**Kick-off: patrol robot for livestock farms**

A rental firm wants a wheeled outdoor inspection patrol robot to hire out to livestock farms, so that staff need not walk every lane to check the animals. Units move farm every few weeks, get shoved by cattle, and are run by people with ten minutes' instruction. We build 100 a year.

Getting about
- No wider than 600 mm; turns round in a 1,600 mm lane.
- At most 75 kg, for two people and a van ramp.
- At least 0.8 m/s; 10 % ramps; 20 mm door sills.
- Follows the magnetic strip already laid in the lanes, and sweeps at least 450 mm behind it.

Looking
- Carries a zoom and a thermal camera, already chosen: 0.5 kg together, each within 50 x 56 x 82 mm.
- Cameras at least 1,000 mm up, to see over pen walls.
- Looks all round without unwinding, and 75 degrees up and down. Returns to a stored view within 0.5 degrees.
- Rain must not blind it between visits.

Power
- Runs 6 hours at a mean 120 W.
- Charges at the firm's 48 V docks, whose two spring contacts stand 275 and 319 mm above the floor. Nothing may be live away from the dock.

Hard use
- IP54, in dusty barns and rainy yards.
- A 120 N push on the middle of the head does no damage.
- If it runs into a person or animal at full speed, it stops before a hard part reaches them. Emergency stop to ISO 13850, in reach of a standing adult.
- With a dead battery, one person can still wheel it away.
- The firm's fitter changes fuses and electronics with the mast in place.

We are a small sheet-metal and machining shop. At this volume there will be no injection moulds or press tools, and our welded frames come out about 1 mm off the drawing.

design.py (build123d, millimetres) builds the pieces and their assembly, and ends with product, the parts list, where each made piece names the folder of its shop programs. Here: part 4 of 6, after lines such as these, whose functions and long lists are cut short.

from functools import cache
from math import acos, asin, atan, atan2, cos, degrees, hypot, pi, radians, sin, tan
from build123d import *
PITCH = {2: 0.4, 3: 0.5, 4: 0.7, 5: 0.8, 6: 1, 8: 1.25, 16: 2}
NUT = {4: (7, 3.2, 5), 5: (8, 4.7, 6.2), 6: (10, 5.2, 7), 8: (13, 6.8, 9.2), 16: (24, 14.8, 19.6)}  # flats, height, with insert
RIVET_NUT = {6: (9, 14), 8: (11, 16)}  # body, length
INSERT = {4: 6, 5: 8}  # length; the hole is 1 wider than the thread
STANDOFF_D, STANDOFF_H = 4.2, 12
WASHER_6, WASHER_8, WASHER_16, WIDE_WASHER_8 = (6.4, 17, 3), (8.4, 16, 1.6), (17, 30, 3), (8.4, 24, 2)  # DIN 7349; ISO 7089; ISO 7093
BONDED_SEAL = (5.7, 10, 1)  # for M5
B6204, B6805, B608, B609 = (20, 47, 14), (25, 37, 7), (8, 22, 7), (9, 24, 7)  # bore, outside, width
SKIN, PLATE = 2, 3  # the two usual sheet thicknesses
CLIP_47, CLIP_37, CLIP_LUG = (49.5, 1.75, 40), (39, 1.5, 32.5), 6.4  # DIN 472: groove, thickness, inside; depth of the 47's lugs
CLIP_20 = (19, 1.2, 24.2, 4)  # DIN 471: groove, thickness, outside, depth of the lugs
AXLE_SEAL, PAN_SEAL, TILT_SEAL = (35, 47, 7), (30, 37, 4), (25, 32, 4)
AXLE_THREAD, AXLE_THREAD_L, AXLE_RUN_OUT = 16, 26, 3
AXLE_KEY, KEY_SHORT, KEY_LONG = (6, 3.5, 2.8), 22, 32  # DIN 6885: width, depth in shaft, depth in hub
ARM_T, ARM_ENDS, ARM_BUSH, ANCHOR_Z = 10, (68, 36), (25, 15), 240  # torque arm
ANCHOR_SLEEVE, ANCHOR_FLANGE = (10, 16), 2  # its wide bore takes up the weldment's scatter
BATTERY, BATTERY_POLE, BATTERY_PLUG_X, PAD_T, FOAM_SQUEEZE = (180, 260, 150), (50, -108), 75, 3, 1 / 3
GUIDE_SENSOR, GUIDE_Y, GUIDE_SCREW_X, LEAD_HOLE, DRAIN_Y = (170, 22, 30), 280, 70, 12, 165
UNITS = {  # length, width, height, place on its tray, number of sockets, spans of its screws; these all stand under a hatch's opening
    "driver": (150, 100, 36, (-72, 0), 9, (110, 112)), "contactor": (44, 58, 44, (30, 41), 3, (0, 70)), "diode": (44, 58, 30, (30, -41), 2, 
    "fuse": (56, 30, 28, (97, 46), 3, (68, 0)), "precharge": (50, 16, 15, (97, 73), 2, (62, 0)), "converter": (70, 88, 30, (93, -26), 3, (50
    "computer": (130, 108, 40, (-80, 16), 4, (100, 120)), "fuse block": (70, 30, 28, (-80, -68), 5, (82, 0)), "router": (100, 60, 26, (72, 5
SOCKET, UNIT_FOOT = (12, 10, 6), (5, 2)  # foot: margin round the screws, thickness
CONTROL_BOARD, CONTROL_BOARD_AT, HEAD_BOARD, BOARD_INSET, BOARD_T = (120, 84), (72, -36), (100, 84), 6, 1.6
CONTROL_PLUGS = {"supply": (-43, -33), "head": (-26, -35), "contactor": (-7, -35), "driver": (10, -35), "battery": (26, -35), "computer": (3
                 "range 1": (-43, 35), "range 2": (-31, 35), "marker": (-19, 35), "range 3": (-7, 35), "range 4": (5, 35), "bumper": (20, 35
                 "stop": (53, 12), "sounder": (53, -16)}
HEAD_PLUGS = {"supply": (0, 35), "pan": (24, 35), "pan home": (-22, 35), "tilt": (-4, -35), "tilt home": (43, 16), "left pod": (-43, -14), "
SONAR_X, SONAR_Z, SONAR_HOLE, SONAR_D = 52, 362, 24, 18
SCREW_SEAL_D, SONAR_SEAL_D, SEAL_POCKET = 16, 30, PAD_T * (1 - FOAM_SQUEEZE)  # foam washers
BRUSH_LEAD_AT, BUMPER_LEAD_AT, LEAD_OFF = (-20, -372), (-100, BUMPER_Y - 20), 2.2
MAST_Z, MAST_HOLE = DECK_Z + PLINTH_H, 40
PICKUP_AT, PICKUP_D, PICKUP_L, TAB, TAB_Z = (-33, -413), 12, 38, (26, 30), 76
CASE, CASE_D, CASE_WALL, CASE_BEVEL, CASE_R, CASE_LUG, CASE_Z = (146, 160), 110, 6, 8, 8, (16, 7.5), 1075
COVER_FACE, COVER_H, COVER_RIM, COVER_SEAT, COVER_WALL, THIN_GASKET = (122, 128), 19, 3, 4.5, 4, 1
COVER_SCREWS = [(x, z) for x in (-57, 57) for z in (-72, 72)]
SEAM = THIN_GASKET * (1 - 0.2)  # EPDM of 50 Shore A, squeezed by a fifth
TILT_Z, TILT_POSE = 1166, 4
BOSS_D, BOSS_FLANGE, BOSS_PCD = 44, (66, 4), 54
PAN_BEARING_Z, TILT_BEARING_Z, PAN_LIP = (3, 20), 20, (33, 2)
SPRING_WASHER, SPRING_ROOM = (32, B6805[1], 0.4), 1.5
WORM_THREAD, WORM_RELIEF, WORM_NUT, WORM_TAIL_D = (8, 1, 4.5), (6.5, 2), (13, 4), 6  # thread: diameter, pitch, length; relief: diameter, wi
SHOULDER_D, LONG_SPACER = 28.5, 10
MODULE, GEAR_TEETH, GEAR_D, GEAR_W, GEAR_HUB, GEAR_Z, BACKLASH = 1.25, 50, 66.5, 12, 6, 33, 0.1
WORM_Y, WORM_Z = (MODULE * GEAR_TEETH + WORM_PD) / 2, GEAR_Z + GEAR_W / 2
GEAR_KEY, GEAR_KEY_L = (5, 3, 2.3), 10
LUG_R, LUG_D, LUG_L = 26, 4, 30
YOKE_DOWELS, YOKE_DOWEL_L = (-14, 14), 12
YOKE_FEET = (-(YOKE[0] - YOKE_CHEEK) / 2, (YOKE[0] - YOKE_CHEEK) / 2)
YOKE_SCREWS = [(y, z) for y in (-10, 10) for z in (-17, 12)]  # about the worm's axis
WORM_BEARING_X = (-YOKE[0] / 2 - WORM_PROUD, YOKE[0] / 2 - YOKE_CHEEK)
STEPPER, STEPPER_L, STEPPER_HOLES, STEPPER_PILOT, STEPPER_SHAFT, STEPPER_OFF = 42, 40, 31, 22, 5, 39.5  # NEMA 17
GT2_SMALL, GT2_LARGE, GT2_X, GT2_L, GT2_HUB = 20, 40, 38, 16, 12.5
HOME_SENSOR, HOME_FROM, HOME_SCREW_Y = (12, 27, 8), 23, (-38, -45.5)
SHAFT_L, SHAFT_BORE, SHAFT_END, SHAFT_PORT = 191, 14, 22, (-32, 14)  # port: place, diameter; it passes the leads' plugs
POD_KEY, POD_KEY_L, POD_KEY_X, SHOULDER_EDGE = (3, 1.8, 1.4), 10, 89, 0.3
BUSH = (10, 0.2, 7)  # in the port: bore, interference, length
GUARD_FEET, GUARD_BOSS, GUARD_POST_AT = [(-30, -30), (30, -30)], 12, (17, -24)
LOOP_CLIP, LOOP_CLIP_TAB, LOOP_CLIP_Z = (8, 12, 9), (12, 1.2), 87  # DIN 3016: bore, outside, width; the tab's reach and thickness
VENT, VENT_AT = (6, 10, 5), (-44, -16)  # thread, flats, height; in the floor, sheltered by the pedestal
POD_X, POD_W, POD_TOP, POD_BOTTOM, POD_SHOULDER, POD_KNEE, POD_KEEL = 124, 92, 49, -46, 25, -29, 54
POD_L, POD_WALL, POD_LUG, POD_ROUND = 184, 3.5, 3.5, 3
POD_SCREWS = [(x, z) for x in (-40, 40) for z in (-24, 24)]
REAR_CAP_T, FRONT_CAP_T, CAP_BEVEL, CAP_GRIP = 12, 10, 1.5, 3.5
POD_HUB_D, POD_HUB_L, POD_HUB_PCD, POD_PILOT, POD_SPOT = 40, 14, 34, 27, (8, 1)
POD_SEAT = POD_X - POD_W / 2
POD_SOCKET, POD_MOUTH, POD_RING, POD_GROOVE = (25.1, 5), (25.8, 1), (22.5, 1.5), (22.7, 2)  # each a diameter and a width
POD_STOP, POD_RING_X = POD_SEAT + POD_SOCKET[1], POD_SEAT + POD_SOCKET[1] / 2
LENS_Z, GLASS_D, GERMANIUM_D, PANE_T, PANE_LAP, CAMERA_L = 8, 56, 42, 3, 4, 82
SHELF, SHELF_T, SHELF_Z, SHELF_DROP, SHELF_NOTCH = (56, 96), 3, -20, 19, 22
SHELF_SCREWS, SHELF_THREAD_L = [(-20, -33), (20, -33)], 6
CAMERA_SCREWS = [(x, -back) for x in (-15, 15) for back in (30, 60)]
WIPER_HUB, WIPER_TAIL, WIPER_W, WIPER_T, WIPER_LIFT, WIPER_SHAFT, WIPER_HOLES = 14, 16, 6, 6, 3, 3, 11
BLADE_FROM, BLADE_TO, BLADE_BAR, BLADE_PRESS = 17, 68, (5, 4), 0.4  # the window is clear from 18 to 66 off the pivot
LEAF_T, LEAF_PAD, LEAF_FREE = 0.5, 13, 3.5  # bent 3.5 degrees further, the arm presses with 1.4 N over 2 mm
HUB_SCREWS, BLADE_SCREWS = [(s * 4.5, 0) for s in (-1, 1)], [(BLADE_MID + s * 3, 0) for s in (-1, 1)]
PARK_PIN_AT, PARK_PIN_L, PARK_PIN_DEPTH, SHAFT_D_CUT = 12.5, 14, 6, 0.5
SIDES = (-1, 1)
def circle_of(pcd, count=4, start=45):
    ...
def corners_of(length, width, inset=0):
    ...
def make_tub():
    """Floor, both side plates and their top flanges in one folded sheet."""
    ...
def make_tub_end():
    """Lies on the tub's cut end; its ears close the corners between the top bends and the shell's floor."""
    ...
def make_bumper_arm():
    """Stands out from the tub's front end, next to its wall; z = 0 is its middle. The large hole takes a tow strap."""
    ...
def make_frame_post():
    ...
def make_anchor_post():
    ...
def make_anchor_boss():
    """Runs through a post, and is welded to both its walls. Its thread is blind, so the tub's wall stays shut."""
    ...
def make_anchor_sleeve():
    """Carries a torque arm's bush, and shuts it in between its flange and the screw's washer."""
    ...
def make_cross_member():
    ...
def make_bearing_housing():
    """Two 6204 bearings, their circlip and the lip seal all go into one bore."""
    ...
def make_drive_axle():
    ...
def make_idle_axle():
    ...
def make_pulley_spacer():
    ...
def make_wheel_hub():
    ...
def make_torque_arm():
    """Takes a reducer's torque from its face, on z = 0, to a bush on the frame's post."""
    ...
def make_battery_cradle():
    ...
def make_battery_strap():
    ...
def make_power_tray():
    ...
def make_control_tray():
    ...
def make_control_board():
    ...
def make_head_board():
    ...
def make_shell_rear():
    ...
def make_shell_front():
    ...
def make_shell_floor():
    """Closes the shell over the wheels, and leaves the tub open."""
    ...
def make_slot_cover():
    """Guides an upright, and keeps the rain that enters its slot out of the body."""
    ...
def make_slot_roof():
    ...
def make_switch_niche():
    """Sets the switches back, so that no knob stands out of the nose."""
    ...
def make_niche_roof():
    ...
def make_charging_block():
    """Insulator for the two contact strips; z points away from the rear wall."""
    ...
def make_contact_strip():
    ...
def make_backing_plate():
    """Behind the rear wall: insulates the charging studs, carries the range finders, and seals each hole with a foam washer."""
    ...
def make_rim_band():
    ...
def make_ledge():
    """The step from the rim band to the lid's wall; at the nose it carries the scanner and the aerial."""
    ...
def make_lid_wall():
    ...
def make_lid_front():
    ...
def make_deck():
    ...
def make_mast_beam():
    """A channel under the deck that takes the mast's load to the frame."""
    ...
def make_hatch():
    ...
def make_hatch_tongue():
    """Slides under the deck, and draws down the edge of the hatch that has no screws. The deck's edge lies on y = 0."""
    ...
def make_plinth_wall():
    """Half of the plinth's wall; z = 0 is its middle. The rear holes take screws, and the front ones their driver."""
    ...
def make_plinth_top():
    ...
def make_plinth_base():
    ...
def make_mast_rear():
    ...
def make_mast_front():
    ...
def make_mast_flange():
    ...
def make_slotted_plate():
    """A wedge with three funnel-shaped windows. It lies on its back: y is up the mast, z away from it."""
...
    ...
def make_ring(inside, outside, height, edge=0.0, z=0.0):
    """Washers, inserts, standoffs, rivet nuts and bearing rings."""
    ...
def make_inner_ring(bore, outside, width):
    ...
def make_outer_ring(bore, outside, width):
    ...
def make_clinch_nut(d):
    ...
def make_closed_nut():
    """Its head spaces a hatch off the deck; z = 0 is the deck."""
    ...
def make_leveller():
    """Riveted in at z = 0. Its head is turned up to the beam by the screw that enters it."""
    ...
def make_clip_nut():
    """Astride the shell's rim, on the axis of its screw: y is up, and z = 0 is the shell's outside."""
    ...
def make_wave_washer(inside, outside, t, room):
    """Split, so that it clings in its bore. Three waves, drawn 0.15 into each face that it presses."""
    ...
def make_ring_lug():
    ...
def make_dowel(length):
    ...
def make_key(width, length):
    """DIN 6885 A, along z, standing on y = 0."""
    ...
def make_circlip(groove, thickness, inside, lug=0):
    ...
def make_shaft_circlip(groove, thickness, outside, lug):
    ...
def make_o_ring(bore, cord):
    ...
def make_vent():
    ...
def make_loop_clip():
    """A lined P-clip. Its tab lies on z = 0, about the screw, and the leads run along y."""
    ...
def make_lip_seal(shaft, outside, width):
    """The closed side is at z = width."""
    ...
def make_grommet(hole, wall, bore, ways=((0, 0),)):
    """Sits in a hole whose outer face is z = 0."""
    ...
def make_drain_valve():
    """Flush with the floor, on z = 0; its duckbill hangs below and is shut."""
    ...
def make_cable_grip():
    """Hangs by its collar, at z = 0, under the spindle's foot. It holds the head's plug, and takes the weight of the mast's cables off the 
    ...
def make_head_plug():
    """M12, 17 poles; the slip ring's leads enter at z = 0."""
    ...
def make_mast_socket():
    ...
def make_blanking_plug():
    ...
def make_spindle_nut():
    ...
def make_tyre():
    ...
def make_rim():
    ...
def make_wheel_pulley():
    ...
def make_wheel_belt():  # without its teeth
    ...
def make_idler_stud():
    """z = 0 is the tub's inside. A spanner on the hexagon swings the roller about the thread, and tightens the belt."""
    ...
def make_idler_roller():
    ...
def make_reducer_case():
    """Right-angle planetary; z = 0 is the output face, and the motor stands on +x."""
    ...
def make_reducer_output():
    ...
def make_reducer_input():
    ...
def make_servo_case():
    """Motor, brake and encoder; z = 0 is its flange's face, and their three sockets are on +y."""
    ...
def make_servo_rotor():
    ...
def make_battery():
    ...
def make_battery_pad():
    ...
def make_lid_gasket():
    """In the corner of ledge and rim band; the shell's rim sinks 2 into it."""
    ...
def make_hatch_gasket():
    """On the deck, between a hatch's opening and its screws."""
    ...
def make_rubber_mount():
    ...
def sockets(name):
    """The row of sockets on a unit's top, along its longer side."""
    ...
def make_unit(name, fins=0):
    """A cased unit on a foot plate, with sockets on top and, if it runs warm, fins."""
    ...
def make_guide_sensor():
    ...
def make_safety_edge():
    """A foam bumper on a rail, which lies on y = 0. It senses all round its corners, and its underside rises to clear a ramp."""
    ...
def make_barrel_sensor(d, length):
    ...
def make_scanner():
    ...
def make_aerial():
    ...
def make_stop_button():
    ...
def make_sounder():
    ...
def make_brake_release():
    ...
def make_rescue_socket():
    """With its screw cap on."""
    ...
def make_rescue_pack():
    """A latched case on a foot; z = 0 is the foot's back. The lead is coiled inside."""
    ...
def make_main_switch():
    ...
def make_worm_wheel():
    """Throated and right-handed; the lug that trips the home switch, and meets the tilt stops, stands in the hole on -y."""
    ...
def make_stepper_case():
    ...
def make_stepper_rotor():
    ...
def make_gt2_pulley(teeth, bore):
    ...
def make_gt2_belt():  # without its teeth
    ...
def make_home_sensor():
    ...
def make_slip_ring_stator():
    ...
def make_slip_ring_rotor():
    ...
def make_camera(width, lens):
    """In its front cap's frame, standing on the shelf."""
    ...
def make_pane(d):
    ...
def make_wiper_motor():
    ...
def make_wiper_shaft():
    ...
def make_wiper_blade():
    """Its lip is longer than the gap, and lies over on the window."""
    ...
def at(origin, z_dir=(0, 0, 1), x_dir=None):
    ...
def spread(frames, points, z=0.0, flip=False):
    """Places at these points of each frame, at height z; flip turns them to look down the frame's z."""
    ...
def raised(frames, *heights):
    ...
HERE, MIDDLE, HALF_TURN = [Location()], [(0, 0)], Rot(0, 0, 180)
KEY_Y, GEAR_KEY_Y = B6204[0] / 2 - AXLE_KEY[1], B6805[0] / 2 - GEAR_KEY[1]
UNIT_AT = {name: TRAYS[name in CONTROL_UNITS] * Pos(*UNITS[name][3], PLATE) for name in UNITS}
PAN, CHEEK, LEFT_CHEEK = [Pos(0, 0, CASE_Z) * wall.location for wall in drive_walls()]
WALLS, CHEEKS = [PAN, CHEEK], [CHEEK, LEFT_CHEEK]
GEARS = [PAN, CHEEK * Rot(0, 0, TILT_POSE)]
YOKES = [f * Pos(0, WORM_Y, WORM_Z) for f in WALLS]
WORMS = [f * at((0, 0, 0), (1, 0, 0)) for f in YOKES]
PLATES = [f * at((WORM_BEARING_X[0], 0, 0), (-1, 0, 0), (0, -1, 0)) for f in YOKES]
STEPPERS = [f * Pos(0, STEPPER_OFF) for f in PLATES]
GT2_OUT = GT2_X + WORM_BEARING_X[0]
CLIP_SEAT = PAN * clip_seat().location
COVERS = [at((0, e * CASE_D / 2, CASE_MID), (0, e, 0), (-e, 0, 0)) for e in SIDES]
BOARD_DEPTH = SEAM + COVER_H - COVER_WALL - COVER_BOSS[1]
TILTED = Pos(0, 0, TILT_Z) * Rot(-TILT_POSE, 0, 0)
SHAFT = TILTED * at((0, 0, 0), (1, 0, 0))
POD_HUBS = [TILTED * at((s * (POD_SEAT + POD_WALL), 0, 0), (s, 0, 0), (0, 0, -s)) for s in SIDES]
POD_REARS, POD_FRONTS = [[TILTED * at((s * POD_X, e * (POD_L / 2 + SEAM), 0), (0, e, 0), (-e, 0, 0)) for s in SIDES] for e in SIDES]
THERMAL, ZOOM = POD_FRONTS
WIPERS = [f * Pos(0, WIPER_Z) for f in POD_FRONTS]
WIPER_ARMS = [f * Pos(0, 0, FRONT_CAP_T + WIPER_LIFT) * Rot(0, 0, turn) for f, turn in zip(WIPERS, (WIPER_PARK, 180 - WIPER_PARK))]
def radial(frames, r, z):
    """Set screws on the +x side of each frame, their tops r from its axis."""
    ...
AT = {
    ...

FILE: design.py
    "Head bearing": raised([PAN], *PAN_BEARING_Z) + raised([CHEEK], TILT_BEARING_Z) + raised([LEFT_CHEEK], TILT_BEARING_Z + SPRING_ROOM),
    "Wave washer": raised([LEFT_CHEEK], TILT_BEARING_Z),
    "Long spacer": raised([PAN], PAN_BEARING_Z[0] + B6805[2]),
    "Tilt cartridge": CHEEKS,
    "Tilt seal": spread(CHEEKS, MIDDLE, TILT_SEAL[2] / 2, flip=True),
    "Boss screw, thread lock": spread([PAN, *CHEEKS], circle_of(BOSS_PCD), -BOSS_FLANGE[1], flip=True),
    "Worm wheel": raised(GEARS, GEAR_Z),
    "Wheel key": spread(GEARS[:1], [(0, GEAR_KEY_Y)], GEAR_Z + GEAR_KEY_L / 2) + spread(GEARS[1:], [(0, GEAR_KEY_Y)], WORM_Z),
    "Home lug": spread(GEARS, [(0, -LUG_R)], GEAR_Z + GEAR_W - LUG_L),
    "Stop post": spread([CHEEK], stop_posts(), CASE_WALL),
    "Stop screw, thread lock": spread([CHEEK], stop_posts(), flip=True),
    "Home sensor": raised(WALLS, CASE_WALL),
    "Home sensor screw, thread lock": spread(WALLS, [(0, y) for y in HOME_SCREW_Y], flip=True),
    "Worm yoke": YOKES,
    "Yoke dowel": spread(WALLS, [(x, WORM_Y) for x in YOKE_DOWELS]),
    "Yoke seal": spread(WALLS, [(x, WORM_Y) for x in YOKE_FEET], flip=True),
    "Yoke screw, thread lock": spread(WALLS, [(x, WORM_Y) for x in YOKE_FEET], -BONDED_SEAL[2], flip=True),
    "Worm": [WORMS[0], WORMS[1] * Rot(0, 0, GEAR_TEETH * TILT_POSE)],
    "Worm bearing": raised(WORMS, WORM_BEARING_X[1]),
    "Fixed bearing": raised(WORMS, WORM_BEARING_X[0]),
    "Worm nut, thread lock": PLATES,
    "Motor plate": PLATES,
    "Motor plate screw, thread lock": spread(PLATES, YOKE_SCREWS, PLATE),
    "Stepper": STEPPERS,
    "Stepper screw, thread lock": spread(STEPPERS, corners_of(STEPPER_HOLES, STEPPER_HOLES), PLATE),
    "Worm pulley": raised(PLATES, GT2_OUT),
    "Stepper pulley": raised(STEPPERS, GT2_OUT),
    "Head belt": raised(PLATES, GT2_OUT),
    "Worm set screw, thread lock": radial(PLATES, WORM_TAIL_D / 2 + 5, GT2_OUT + GT2_HUB),
    "Stepper set screw, thread lock": radial(STEPPERS, STEPPER_SHAFT / 2 - SHAFT_D_CUT + 5, GT2_OUT + GT2_HUB),
    "Wheel guard": [PAN],
    "Guard insert": [*spread([PAN], GUARD_FEET, CASE_WALL, flip=True), CLIP_SEAT],
    "Guard screw, thread lock": spread([PAN], GUARD_FEET, flip=True),
    "Loop clip": [CLIP_SEAT],
    "Loop clip screw, thread lock": raised([CLIP_SEAT], LOOP_CLIP_TAB[1]),
    "Head vent": spread([PAN], [VENT_AT], CASE_WALL),
    "Cover gasket": COVERS,
    "Housing cover": raised(COVERS, SEAM),
    "Cover screw": spread(COVERS, COVER_SCREWS, SEAM + COVER_SEAT),
    "Head board": spread(COVERS[:1], MIDDLE, BOARD_DEPTH, flip=True),
    "Head board screw": spread(COVERS[:1], corners_of(*HEAD_BOARD, BOARD_INSET), BOARD_DEPTH - BOARD_T, flip=True),
    "Tilt shaft": [SHAFT],
    "Cable bush": [SHAFT * at((-SHOULDER_D / 2, 0, SHAFT_PORT[0]), (-1, 0, 0))],
    "Pod hub": POD_HUBS,
    "Pod O-ring": raised(POD_HUBS, POD_RING_X - POD_SEAT - POD_WALL),
    "Pod key": spread(POD_HUBS, [(0, SHAFT_END / 2 - POD_KEY[1])], POD_KEY_X - POD_SEAT - POD_WALL),
    "Pod screw, thread lock": [f * at((0, POD_SPOT[1] - POD_HUB_D / 2, POD_HUB_L / 2), (0, -1, 0)) for f in POD_HUBS],
    "Pod hub screw, thread lock": spread(POD_HUBS, circle_of(POD_HUB_PCD), -POD_WALL, flip=True),
    "Pod body": [TILTED * at((s * POD_X, 0, 0), (0, -s, 0), (s, 0, 0)) for s in SIDES],
    "Pod gasket": raised(POD_REARS + POD_FRONTS, -SEAM),
    "Pod rear cap": POD_REARS,
    "Thermal cap": [THERMAL],
    "Zoom cap": [ZOOM],
    "Cap screw": spread(POD_REARS + POD_FRONTS, POD_SCREWS, CAP_GRIP),
    "Germanium window": [THERMAL * Pos(0, LENS_Z, FRONT_CAP_T)],
    "Glass window": [ZOOM * Pos(0, LENS_Z, FRONT_CAP_T)],
    "Camera shelf": POD_FRONTS,
    "Shelf screw": spread(POD_FRONTS, SHELF_SCREWS, -SHELF_T, flip=True),
    "Thermal camera": [THERMAL],
    "Zoom camera": [ZOOM],
    "Camera screw": [f * at((x, SHELF_Z - SHELF_T, z), (0, -1, 0)) for f in POD_FRONTS for x, z in CAMERA_SCREWS],
    "Wiper motor": WIPERS,
    "Wiper shaft": raised(WIPER_ARMS, -FRONT_CAP_T - WIPER_LIFT),  # its flat turns with the hub
    "Wiper motor screw": spread(POD_FRONTS, wiper_screws(), FRONT_CAP_T - PANE_T),
    "Wiper hub": WIPER_ARMS,
    "Wiper arm": WIPER_ARMS,
    "Blade carrier": WIPER_ARMS,
    "Wiper arm screw, thread lock": [place for arm in WIPER_ARMS for place in spread([arm], HUB_SCREWS, WIPER_T + LEAF_T) + spread([arm], BLADE_SCREWS, BLADE_BAR[1] + LEAF_T)],
    "Wiper set screw, thread lock": radial([arm * Rot(0, 0, 90) for arm in WIPER_ARMS], WIPER_SHAFT / 2 - SHAFT_D_CUT + 5, WIPER_T / 2),
    "Park pin": [place for f, s in zip(POD_FRONTS, SIDES) for place in spread([f], park_pin(s), FRONT_CAP_T - PARK_PIN_DEPTH)],
}

# The two parts of one bought unit, and what rides in another piece, stand at the same places.
for parts, place in {
        ("Axle bearing inner", "Axle bearing outer"): "Axle bearing", ("Head bearing inner", "Head bearing outer"): "Head bearing",
        ("Worm bearing inner", "Worm bearing outer"): "Worm bearing", ("Fixed bearing inner", "Fixed bearing outer"): "Fixed bearing",
        ("Tyre", "Rim"): "Wheel", ("Idler stud", "Idler roller"): "Idler",
        ("Reducer output",): "Reducer", ("Wheel motor rotor", "Reducer input"): "Wheel motor", ("Stepper rotor",): "Stepper",
        ("Slip ring rotor",): "Slip ring", ("Wiper blade",): "Wiper arm", ("Bristles",): "Brush holder"}.items():
    AT.update(dict.fromkeys(parts, AT[place]))


def placed(name, piece):
    return [place * piece for place in AT[name]]


# ================================================================ words for the parts list, the order and the harness
def made(name, material, finish=None):
    return {name: {"folder": name.lower().replace(" ", "_"), "material": material, "finish": finish or material}}


def standard(catalogue, *names, finish="stainless steel"):
    return {name: {"bought": catalogue, "finish": finish} for name in names}


def bought(name, what, finish, grams, threads=(), **more):
    return {name: {"bought": what, "finish": finish, "grams": grams, "threads": list(threads), **more}}


def thread(d, start, end, male=False, pitch=None):
    return {"male": male, "d": d, "pitch": pitch or PITCH[d], "from": list(start), "to": list(end)}


def tapped(points, d, z_from, z_to):
    return [thread(d, (x, y, z_from), (x, y, z_to)) for x, y in points]


def copies(name, *which):
    return [f"{name}-{k}" for k in which or range(1, len(AT[name]) + 1)]


def every(*names):
    return [copy for name in names for copy in copies(name)]


def nth(k, *names):
    """The k-th copy of each piece."""
    return [f"{name}-{k}" for name in names]


def share(name, k, of):
    """The numbers of the k-th of so many equal shares of a piece's copies."""
    size = len(AT[name]) // of
    return range((k - 1) * size + 1, k * size + 1)


def joined(how, names, others):
    """Joins each copy to its counterpart; the copies of the longer list are shared out evenly."""
    count = max(len(names), len(others))
    return [[names[k * len(names) // count], others[k * len(others) // count], how] for k in range(count)]


def way(place, local=(0, 0, 1)):
    return [round(v, 6) + 0.0 for v in (place * Pos(local)).position - place.position]


def spot(place, local=(0, 0, 0)):
    return [round(v, 3) + 0.0 for v in (place * Pos(local)).position]


def put(name, *which, along=(0, 0, 1), travel=40, partner=None):
    """Steps that bring copies in along a direction of their own frame; those that come the same way share a step."""
    steps = {}
    for k in which or range(1, len(AT[name]) + 1):
        steps.setdefault((k if partner else 0, *way(AT[name][k - 1], along)), []).extend(nth(k, name, *([partner] if partner else [])))
    return [{"put": names, "from": list(key[1:]), "travel": travel} for key, names in steps.items()]


def drop(*names, source=(0, 0, 1), travel=300):
    """One step for each copy or group, from a direction of the robot's frame."""
    return [{"put": [name], "from": list(source), "travel": travel} for name in names]


def inside(name, travel, opening):
    """Fasteners that are brought in through an opening, then driven along their own axis."""
    return [{"put": [copy], "path": [way(place, (0, 0, travel)), list(opening)]} for copy, place in zip(copies(name), AT[name])]


def group(name, first, *steps):
    return [{"group": name, "steps": [{"put": first}, *(step for some in steps for step in some)]}]


def lead(d, colour, *corners, body="chassis", bodies=()):
    """A cable along straight runs, bent at three to four diameters. bodies: what carries each corner, if not body."""
    points, carriers = [Vector(*p) for p in corners], [*bodies, *[body] * len(corners)]
    runs = [b - a for a, b in zip(points, points[1:])]
    through = [(carriers[0], points[0], runs[0])]
    room = [run.length * (0.48 if 0 < k < len(runs) - 1 else 0.95) for k, run in enumerate(runs)]
    for k, (carrier, corner, before, after) in enumerate(zip(carriers[1:], points[1:], runs, runs[1:])):
        r = min(4 * d, room[k], room[k + 1])
        through += [(carrier, corner - before.normalized() * r, before), (carrier, corner + after.normalized() * r, after)]
    through.append((carriers[len(points) - 1], points[-1], runs[-1]))
    return {"d": d, "finish": f"{colour} rubber", "through": [[b, [round(v, 2) for v in p], [round(v, 4) for v in run.normalized()]] for b, p, run in through]}


def arched(first, crown, heading, second):
    """Two leads as one, with a free arch between them."""
    return first | {"through": [*first["through"], [first["through"][-1][0], [round(v, 2) for v in crown], list(heading)], *second["through"]]}


def port(unit, k):
    """The top of a unit's k-th socket; "board" takes the control board's plugs by name."""
    if unit == "board":
        return tuple(spot(AT["Control board"][0], (*CONTROL_PLUGS[k], BOARD_T)))
    return tuple(spot(UNIT_AT[unit], (*sockets(unit)[k], UNITS[unit][2] + SOCKET[2])))


def above(point, z):
    return point[0], point[1], z


def jumper(d, colour, start, end, z):
    """Rises from one socket to the height z, crosses over, and drops into the other."""
    return lead(d, colour, start, above(start, z), above(end, z), end)


def into(end, z):
    return above(end, z), end


def head_plug(name):
    return tuple(spot(AT["Head board"][0], (*HEAD_PLUGS[name], BOARD_T)))


if __name__ == "__main__":
    m6x16, m6x12, m4x8, m3x8, m3x6 = [make_button_screw(*size) for size in ((6, 16), (6, 12), (4, 8), (3, 8), (3, 6))]
    assembly = Compound(children=[
        *placed("Tub", make_tub()),  # Tub
        *placed("Tub end", make_tub_end()),  # Tub end
        *placed("Bumper arm", make_bumper_arm()),  # Bumper arm
        *placed("Safety edge", make_safety_edge()),  # Safety edge
        *placed("Edge screw, thread lock", m6x12),  # Edge screw, thread lock
        *placed("Drain valve", make_drain_valve()),  # Drain valve
        *placed("Frame post", make_frame_post()),  # Frame post
        *placed("Anchor post", make_anchor_post()),  # Anchor post
        *placed("Cross member", make_cross_member()),  # Cross member
        *placed("Beam leveller", make_leveller()),  # Beam leveller
        *placed("Tub clinch nut", make_clinch_nut(6)),  # Tub clinch nut
        *placed("Bearing housing", make_bearing_housing()),  # Bearing housing
        *placed("Housing screw, thread lock", m6x12),  # Housing screw, thread lock
        *placed("Axle bearing inner", make_inner_ring(*B6204)),  # Axle bearing inner
        *placed("Axle bearing outer", make_outer_ring(*B6204)),  # Axle bearing outer
        *placed("Axle circlip", make_circlip(*CLIP_47, CLIP_LUG)),  # Axle circlip
        *placed("Axle seal", make_lip_seal(*AXLE_SEAL)),  # Axle seal
        *placed("Drive axle", make_drive_axle()),  # Drive axle
        *placed("Idle axle", make_idle_axle()),  # Idle axle
        *placed("Long key", make_key(AXLE_KEY[0], KEY_LONG)),  # Long key
        *placed("Axle key", make_key(AXLE_KEY[0], KEY_SHORT)),  # Axle key
        *placed("Wheel hub", make_wheel_hub()),  # Wheel hub
        *placed("Axle washer", make_ring(*WASHER_16)),  # Axle washer
        *placed("Axle nut", make_lock_nut(AXLE_THREAD)),  # Axle nut
        *placed("Rim", make_rim()),  # Rim
        *placed("Tyre", make_tyre()),  # Tyre
        *placed("Wheel bolt, thread lock", make_cap_screw(8, 12)),  # Wheel bolt, thread lock
        *placed("Pulley spacer", make_pulley_spacer()),  # Pulley spacer
        *placed("Wheel pulley", make_wheel_pulley()),  # Wheel pulley
        *placed("Pulley circlip", make_shaft_circlip(*CLIP_20)),  # Pulley circlip
        *placed("Pulley set screw, thread lock", make_set_screw(6, 10)),  # Pulley set screw, thread lock
        *placed("Wheel belt", make_wheel_belt()),  # Wheel belt
        *placed("Idler stud", make_idler_stud()),  # Idler stud
        *placed("Idler roller", make_idler_roller()),  # Idler roller
        *placed("Idler nut", make_lock_nut(8)),  # Idler nut
        *placed("Reducer", make_reducer_case()),  # Reducer
        *placed("Reducer output", make_reducer_output()),  # Reducer output
        *placed("Reducer input", make_reducer_input()),  # Reducer input
        *placed("Reducer set screw, thread lock", make_set_screw(6, 10)),  # Reducer set screw, thread lock
        *placed("Torque arm", make_torque_arm()),  # Torque arm
        *placed("Reducer screw, thread lock", make_button_screw(5, 20)),  # Reducer screw, thread lock
        *placed("Torque bush", make_ring(ANCHOR_SLEEVE[1] - 0.2, ARM_BUSH[0] + 0.2, ARM_BUSH[1], 0.5)),  # Torque bush
        *placed("Anchor boss", make_anchor_boss()),  # Anchor boss
        *placed("Anchor sleeve", make_anchor_sleeve()),  # Anchor sleeve
        *placed("Anchor washer", make_ring(*WIDE_WASHER_8)),  # Anchor washer
        *placed("Anchor screw, thread lock", make_cap_screw(8, 40)),  # Anchor screw, thread lock
        *placed("Wheel motor", make_servo_case()),  # Wheel motor
        *placed("Wheel motor rotor", make_servo_rotor()),  # Wheel motor rotor
        *placed("Motor screw, thread lock", make_cap_screw(5, 16)),  # Motor screw, thread lock
        *placed("Battery cradle", make_battery_cradle()),  # Battery cradle
        *placed("Battery", make_battery()),  # Battery
        *placed("Battery strap", make_battery_strap()),  # Battery strap
        *placed("Battery pad", make_battery_pad()),  # Battery pad
        *placed("Strap screw, thread lock", m6x12),  # Strap screw, thread lock
        *placed("Guide sensor", make_guide_sensor()),  # Guide sensor
        *placed("Guide screw", m4x8),  # Guide screw
        *placed("Rubber mount", make_rubber_mount()),  # Rubber mount
        *placed("Tray screw", m6x12),  # Tray screw
        *placed("Power tray", make_power_tray()),  # Power tray
        *placed("Control tray", make_control_tray()),  # Control tray
        *placed("Servo driver", make_unit("driver", fins=12)),  # Servo driver
        *placed("Contactor", make_unit("contactor")),  # Contactor
        *placed("Charge diode", make_unit("diode")),  # Charge diode
        *placed("Precharge resistor", make_unit("precharge")),  # Precharge resistor
        *placed("Fuse block", make_unit("fuse block")),  # Fuse block
        *placed("Fuse holder", make_unit("fuse")),  # Fuse holder
        *placed("Converter", make_unit("converter")),  # Converter
        *placed("Computer", make_unit("computer", fins=12)),  # Computer
        *placed("Router", make_unit("router")),  # Router
        *placed("Power tray clinch nut", make_clinch_nut(4)),  # Power tray clinch nut
        *placed("Control tray clinch nut", make_clinch_nut(4)),  # Control tray clinch nut
        *placed("Power unit screw, thread lock", m4x8),  # Power unit screw, thread lock
        *placed("Control unit screw, thread lock", m4x8),  # Control unit screw, thread lock
        *placed("Standoff", make_ring(3, STANDOFF_D, STANDOFF_H)),  # Standoff
        *placed("Control board", make_control_board()),  # Control board
        *placed("Control board screw", m3x6),  # Control board screw
        *placed("Shell rear", make_shell_rear()),  # Shell rear
        *placed("Shell front", make_shell_front()),  # Shell front
        *placed("Shell floor", make_shell_floor()),  # Shell floor
        *placed("Slot cover", make_slot_cover()),  # Slot cover
        *placed("Slot roof", make_slot_roof()),  # Slot roof
        *placed("Switch niche", make_switch_niche()),  # Switch niche
        *placed("Niche roof", make_niche_roof()),  # Niche roof
        *placed("Lead grommet", make_grommet(LEAD_HOLE, SKIN, 3, [(s * LEAD_OFF, 0) for s in SIDES])),  # Lead grommet
        *placed("Floor screw, thread lock", m6x12),  # Floor screw, thread lock
        *placed("Band clip nut", make_clip_nut()),  # Band clip nut
        *placed("Charging block", make_charging_block()),  # Charging block
        *placed("Strip insert", make_ring(5, 6, INSERT[5], z=-INSERT[5])),  # Strip insert
        *placed("Contact strip", make_contact_strip()),  # Contact strip
        *placed("Strip screw", make_sunk_screw(5, 12)),  # Strip screw
        *placed("Contact stud", make_sunk_screw(5, 45)),  # Contact stud
        *placed("Stud nut", make_nut(5, *NUT[5][:2])),  # Stud nut
        *placed("Ring terminal", make_ring_lug()),  # Ring terminal
        *placed("Screw seal", make_ring(5, SCREW_SEAL_D, PAD_T)),  # Screw seal
        *placed("Range finder seal", make_ring(SONAR_D, SONAR_SEAL_D, PAD_T)),  # Range finder seal
        *placed("Block screw", make_cap_screw(5, 35)),  # Block screw
        *placed("Backing plate", make_backing_plate()),  # Backing plate
        *placed("Block nut", make_lock_nut(5)),  # Block nut
        *placed("Range finder", make_barrel_sensor(SONAR_D, 34)),  # Range finder
        *placed("Range finder nut", make_nut(SONAR_D, 24, 4)),  # Range finder nut
        *placed("Main switch", make_main_switch()),  # Main switch
        *placed("Sounder", make_sounder()),  # Sounder
        *placed("Brake release", make_brake_release()),  # Brake release
        *placed("Rescue socket", make_rescue_socket()),  # Rescue socket
        *placed("Panel nut", make_nut(22, 27, 5)),  # Panel nut
        *placed("Rim band", make_rim_band()),  # Rim band
        *placed("Band screw", make_sunk_screw(4, 12)),  # Band screw
        *placed("Ledge", make_ledge()),  # Ledge
        *placed("Lid gasket", make_lid_gasket()),  # Lid gasket
        *placed("Mast grommet", make_grommet(MAST_HOLE, SKIN, 30)),  # Mast grommet
        *placed("Lid wall", make_lid_wall()),  # Lid wall
        *placed("Lid front", make_lid_front()),  # Lid front
        *placed("Deck", make_deck()),  # Deck
        *placed("Mast beam", make_mast_beam()),  # Mast beam
        *placed("Beam washer", make_ring(*WASHER_6)),  # Beam washer
        *placed("Beam screw, thread lock", make_button_screw(6, 25)),  # Beam screw, thread lock
        *placed("Deck rivet nut", make_closed_nut()),  # Deck rivet nut
        *placed("Hatch gasket", make_hatch_gasket()),  # Hatch gasket
        *placed("Hatch", make_hatch()),  # Hatch
        *placed("Hatch tongue", make_hatch_tongue()),  # Hatch tongue
        *placed("Hatch screw", m6x16),  # Hatch screw
        *placed("Laser scanner", make_scanner()),  # Laser scanner
        *placed("Scanner screw", m3x6),  # Scanner screw
        *placed("Aerial", make_aerial()),  # Aerial
        *placed("Aerial nut", make_nut(12, 18, 6)),  # Aerial nut
        *placed("Plinth wall", make_plinth_wall()),  # Plinth wall
        *placed("Plinth base", make_plinth_base()),  # Plinth base
        *placed("Plinth top", make_plinth_top()),  # Plinth top
        *placed("Plinth clinch nut", make_clinch_nut(6)),  # Plinth clinch nut
        *placed("Plinth screw, thread lock", m6x12),  # Plinth screw, thread lock
        *placed("Mast rear", make_mast_rear()),  # Mast rear
        *placed("Mast front", make_mast_front()),  # Mast front
        *placed("Mast flange", make_mast_flange()),  # Mast flange
        *placed("Stop button", make_stop_button()),  # Stop button
        *placed("Mast rivet nut", make_closed_nut()),  # Mast rivet nut
        *placed("Rescue pack", make_rescue_pack()),  # Rescue pack
        *placed("Pack screw, thread lock", m6x16),  # Pack screw, thread lock
        *placed("Slotted plate", make_slotted_plate()),  # Slotted plate
        *placed("Plate insert", make_ring(4, 5, INSERT[4], z=-INSERT[4])),  # Plate insert
        *placed("Plate screw", m4x8),  # Plate screw
        *placed("Blanking plug", make_blanking_plug()),  # Blanking plug
        *placed("Upright", make_upright()),  # Upright
        *placed("Rung", make_rung()),  # Rung
        *placed("Hanger rivet nut", make_ring(8, *RIVET_NUT[8], z=-RIVET_NUT[8][1])),  # Hanger rivet nut
        *placed("Clamp washer", make_ring(*WASHER_8)),  # Clamp washer
        *placed("Clamp screw", make_cap_screw(8, 16)),  # Clamp screw
        *placed("Cross plate", make_cross_plate()),  # Cross plate
        *placed("Cross bolt, thread lock", make_pan_screw(8, 16)),  # Cross bolt, thread lock
        *placed("Brush carrier", make_brush_carrier()),  # Brush carrier
        *placed("Carrier end", make_carrier_end()),  # Carrier end
        *placed("Carrier clinch nut", make_clinch_nut(5)),  # Carrier clinch nut
        *placed("Skid", make_skid()),  # Skid
        *placed("Skid screw", make_sunk_screw(4, 40)),  # Skid screw
        *placed("Skid nut", make_lock_nut(4)),  # Skid nut
        *placed("Brush stay", make_brush_stay()),  # Brush stay
        *placed("Brush holder", make_brush_holder()),  # Brush holder
        *placed("Bristles", make_bristles()),  # Bristles
        *placed("Carrier screw, thread lock", make_pan_screw(5, 8)),  # Carrier screw, thread lock
        *placed("Sensor tab", make_sensor_tab()),  # Sensor tab
        *placed("Marker sensor", make_barrel_sensor(PICKUP_D, PICKUP_L)),  # Marker sensor
        *placed("Sensor nut", make_nut(12, 18, 6)),  # Sensor nut
        *placed("Pedestal", make_pedestal()),  # Pedestal
        *placed("Flange bolt", make_cap_screw(6, 25)),  # Flange bolt
        *placed("Flange nut", make_lock_nut(6)),  # Flange nut
        *placed("Cable grip", make_cable_grip()),  # Cable grip
        *placed("Head plug", make_head_plug()),  # Head plug
        *placed("Mast socket", make_mast_socket()),  # Mast socket
        *placed("Pan spindle", make_pan_spindle()),  # Pan spindle
        *placed("Spindle screw, thread lock", make_cap_screw(4, 12)),  # Spindle screw, thread lock
        *placed("Spindle nut, thread lock", make_spindle_nut()),  # Spindle nut, thread lock
        *placed("Slip ring", make_slip_ring_stator()),  # Slip ring
        *placed("Slip ring rotor", make_slip_ring_rotor()),  # Slip ring rotor
        *placed("Rotor fork", make_rotor_fork()),  # Rotor fork
        *placed("Fork screw", m3x6),  # Fork screw
        *placed("Centre housing", make_centre_housing()),  # Centre housing
        *placed("Pan hub", make_pan_hub()),  # Pan hub
        *placed("Pan seal", make_lip_seal(*PAN_SEAL)),  # Pan seal
        *placed("Pan circlip", make_circlip(*CLIP_37)),  # Pan circlip
        *placed("Head bearing inner", make_inner_ring(*B6805)),  # Head bearing inner
        *placed("Head bearing outer", make_outer_ring(*B6805)),  # Head bearing outer
        *placed("Long spacer", make_long_spacer()),  # Long spacer
        *placed("Wave washer", make_wave_washer(*SPRING_WASHER, SPRING_ROOM)),  # Wave washer
        *placed("Tilt cartridge", make_tilt_cartridge()),  # Tilt cartridge
        *placed("Tilt seal", make_lip_seal(*TILT_SEAL)),  # Tilt seal
        *placed("Boss screw, thread lock", make_sunk_screw(4, 10)),  # Boss screw, thread lock
        *placed("Worm wheel", make_worm_wheel()),  # Worm wheel
        *placed("Wheel key", make_key(GEAR_KEY[0], GEAR_KEY_L)),  # Wheel key
        *placed("Home lug", make_dowel(LUG_L)),  # Home lug
        *placed("Stop post", make_stop_post()),  # Stop post
        *placed("Stop screw, thread lock", make_sunk_screw(6, 16)),  # Stop screw, thread lock
        *placed("Home sensor", make_home_sensor()),  # Home sensor
        *placed("Home sensor screw, thread lock", make_sunk_screw(3, 10)),  # Home sensor screw, thread lock
        *placed("Worm yoke", make_worm_yoke()),  # Worm yoke
        *placed("Yoke dowel", make_dowel(YOKE_DOWEL_L)),  # Yoke dowel
        *placed("Yoke seal", make_ring(*BONDED_SEAL)),  # Yoke seal
        *placed("Yoke screw, thread lock", make_button_screw(5, 16)),  # Yoke screw, thread lock
        *placed("Worm", make_worm()),  # Worm
        *placed("Worm bearing inner", make_inner_ring(*B608)),  # Worm bearing inner
        *placed("Worm bearing outer", make_outer_ring(*B608)),  # Worm bearing outer
        *placed("Fixed bearing inner", make_inner_ring(*B609)),  # Fixed bearing inner
        *placed("Fixed bearing outer", make_outer_ring(*B609)),  # Fixed bearing outer
        *placed("Worm nut, thread lock", make_nut(WORM_THREAD[0], *WORM_NUT)),  # Worm nut, thread lock
        *placed("Motor plate", make_motor_plate()),  # Motor plate
        *placed("Motor plate screw, thread lock", make_button_screw(3, 10)),  # Motor plate screw, thread lock
        *placed("Stepper", make_stepper_case()),  # Stepper
        *placed("Stepper rotor", make_stepper_rotor()),  # Stepper rotor
        *placed("Stepper screw, thread lock", m3x6),  # Stepper screw, thread lock
        *placed("Worm pulley", make_gt2_pulley(GT2_LARGE, WORM_TAIL_D)),  # Worm pulley
        *placed("Stepper pulley", make_gt2_pulley(GT2_SMALL, STEPPER_SHAFT)),  # Stepper pulley
        *placed("Head belt", make_gt2_belt()),  # Head belt
        *placed("Worm set screw, thread lock", make_set_screw(3, 5)),  # Worm set screw, thread lock
        *placed("Stepper set screw, thread lock", make_set_screw(3, 5)),  # Stepper set screw, thread lock
        *placed("Wheel guard", make_wheel_guard()),  # Wheel guard
        *placed("Guard insert", make_ring(4, 5, INSERT[4], z=-INSERT[4])),  # Guard insert
        *placed("Guard screw, thread lock", make_sunk_screw(4, 12)),  # Guard screw, thread lock
        *placed("Loop clip", make_loop_clip()),  # Loop clip
        *placed("Loop clip screw, thread lock", m4x8),  # Loop clip screw, thread lock
        *placed("Head vent", make_vent()),  # Head vent
        *placed("Cover gasket", make_cover_gasket()),  # Cover gasket
        *placed("Housing cover", make_housing_cover()),  # Housing cover
        *placed("Cover screw", make_cap_screw(4, 12)),  # Cover screw
        *placed("Head board", make_head_board()),  # Head board
        *placed("Head board screw", m3x6),  # Head board screw
        *placed("Tilt shaft", make_tilt_shaft()),  # Tilt shaft
        *placed("Cable bush", make_ring(BUSH[0], SHAFT_PORT[1] + BUSH[1], BUSH[2], 0.3, -BUSH[2])),  # Cable bush
        *placed("Pod hub", make_pod_hub()),  # Pod hub
        *placed("Pod O-ring", make_o_ring(*POD_RING)),  # Pod O-ring
        *placed("Pod key", make_key(POD_KEY[0], POD_KEY_L)),  # Pod key
        *placed("Pod screw, thread lock", make_cap_screw(4, 12)),  # Pod screw, thread lock
        *placed("Pod hub screw, thread lock", make_sunk_screw(3, 10)),  # Pod hub screw, thread lock
        *placed("Pod body", make_pod_body()),  # Pod body
        *placed("Pod gasket", make_pod_gasket()),  # Pod gasket
        *placed("Pod rear cap", make_pod_rear_cap()),  # Pod rear cap
        *placed("Thermal cap", make_thermal_cap()),  # Thermal cap
        *placed("Zoom cap", make_zoom_cap()),  # Zoom cap
        *placed("Cap screw", make_cap_screw(3, 10)),  # Cap screw
        *placed("Germanium window", make_pane(GERMANIUM_D)),  # Germanium window
        *placed("Glass window", make_pane(GLASS_D)),  # Glass window
        *placed("Camera shelf", make_camera_shelf()),  # Camera shelf
        *placed("Shelf screw", m3x8),  # Shelf screw
        *placed("Thermal camera", make_camera(44, 36)),  # Thermal camera
        *placed("Zoom camera", make_camera(50, 46)),  # Zoom camera
        *placed("Camera screw", m3x8),  # Camera screw
        *placed("Wiper motor", make_wiper_motor()),  # Wiper motor
        *placed("Wiper shaft", make_wiper_shaft()),  # Wiper shaft
        *placed("Wiper motor screw", make_cap_screw(2, 10)),  # Wiper motor screw
        *placed("Wiper hub", make_wiper_hub()),  # Wiper hub
        *placed("Wiper arm", make_wiper_arm()),  # Wiper arm
        *placed("Blade carrier", make_blade_carrier()),  # Blade carrier
        *placed("Wiper arm screw, thread lock", make_cap_screw(2, 4)),  # Wiper arm screw, thread lock
        *placed("Wiper blade", make_wiper_blade()),  # Wiper blade
        *placed("Wiper set screw, thread lock", make_set_screw(3, 5)),  # Wiper set screw, thread lock
        *placed("Park pin", make_dowel(PARK_PIN_L)),  # Park pin
    ])

    STEEL, SHEET, BAR, PROFILE, CASTING, RUBBER = "mild steel S235", "aluminium 5052-H32", "aluminium 6061-T6", "aluminium 6063-T6", "aluminium A356", "rubber EPDM"
    GREY, HEAD_GREY, BLACK, ANODISED = "#c5c8c5 paint", "#b9bbb2 paint", "#1b1b1b paint", "#202020 aluminium"
    pieces = {}
    for material, finish, names in [
            (SHEET, BLACK, ["Tub", "Tub end", "Bumper arm"]),
            (PROFILE, BLACK, ["Frame post", "Anchor post", "Cross member"]),
            (BAR, BLACK, ["Anchor boss"]),
            (STEEL, BLACK, ["Battery cradle", "Battery strap"]),
            (STEEL, GREY, ["Upright", "Rung", "Cross plate", "Brush carrier", "Carrier end", "Sensor tab", "Brush stay"]),
            (SHEET, GREY, ["Shell rear", "Shell front", "Shell floor", "Slot cover", "Slot roof", "Switch niche", "Niche roof", "Rim band", "Ledge", "Lid wall", "Lid front", "Deck",
                           "Mast beam", "Hatch", "Hatch tongue", "Plinth wall", "Plinth base", "Plinth top", "Mast rear", "Mast front", "Mast flange"]),
            (SHEET, "aluminium", ["Torque arm", "Power tray", "Control tray", "Motor plate", "Rotor fork", "Camera shelf"]),
            (BAR, "aluminium", ["Bearing housing", "Worm yoke", "Pod hub"]),
            (BAR, ANODISED, ["Pan hub", "Tilt cartridge"]),
            (SHEET, ANODISED, ["Wiper hub", "Blade carrier"]),
            ("stainless spring steel 301", "blackened steel", ["Wiper arm"]),
            (BAR, HEAD_GREY, ["Pod rear cap", "Thermal cap", "Zoom cap"]),
            (PROFILE, HEAD_GREY, ["Centre housing", "Pod body"]),
            (PROFILE, "#8d8b80 aluminium", ["Brush holder"]),
            (CASTING, HEAD_GREY, ["Pedestal", "Housing cover"]),
            ("steel C45", "zinc steel", ["Drive axle", "Idle axle", "Wheel hub"]),
            ("stainless steel 303", "stainless steel", ["Pan spindle", "Tilt shaft", "Long spacer", "Stop post", "Pulley spacer", "Anchor sleeve"]),
            ("alloy steel 42CrMo4", "blackened steel", ["Worm"]),
            ("copper", "#d2a982 copper", ["Contact strip"]),
            ("ASA", "#1e9a3c plastic", ["Charging block"]),
            ("ASA", "#ececea plastic", ["Slotted plate"]),
            ("PA12", "black plastic", ["Wheel guard"]),
            ("acetal (POM)", "black plastic", ["Backing plate", "Skid"]),
            (RUBBER, "black rubber", ["Cover gasket", "Pod gasket"]),
            ("FR4", "green", ["Control board", "Head board"])]:
        for name in names:
            pieces |= made(name, material, finish)
    pieces["Wiper arm"]["flexible"] = True

    WHEEL = "wheel 250 x 65, treaded rubber tyre on a 4-bolt aluminium rim"
    SERVO_MOTOR = "brushless servo motor 48 V 400 W, 1.27 N m at 3000 rpm, with Hall sensors, encoder and 1.3 N m brake (24 V coil with varistor, on its own socket)"
    GEARBOX = "right-angle planetary reducer size 60, two stages, 40:1, 40 N m, hollow output 20 H7 with keyway"
    STEPPER_MOTOR = "stepper motor NEMA 17 x 40, 12 V 1.2 A, 0.4 N m"
    WIPER_MOTOR = "planetary gear motor 16 mm, 12 V 2 W, 0.2 N m at 30 rpm, with encoder and sealed shaft"
    CAPSULE, IDLER = "capsule slip ring 16 mm, 18 ways of 2 A, with Ethernet", "belt idler 72 x 22 with ball bearing, on an M8 stud 5 eccentric"
    side_thread = lambda d, outer, inner, z: [thread(d, (outer, 0, z), (inner, 0, z))]
    camera_feet = [thread(3, (x, SHELF_Z, z), (x, SHELF_Z + 6, z)) for x, z in CAMERA_SCREWS]
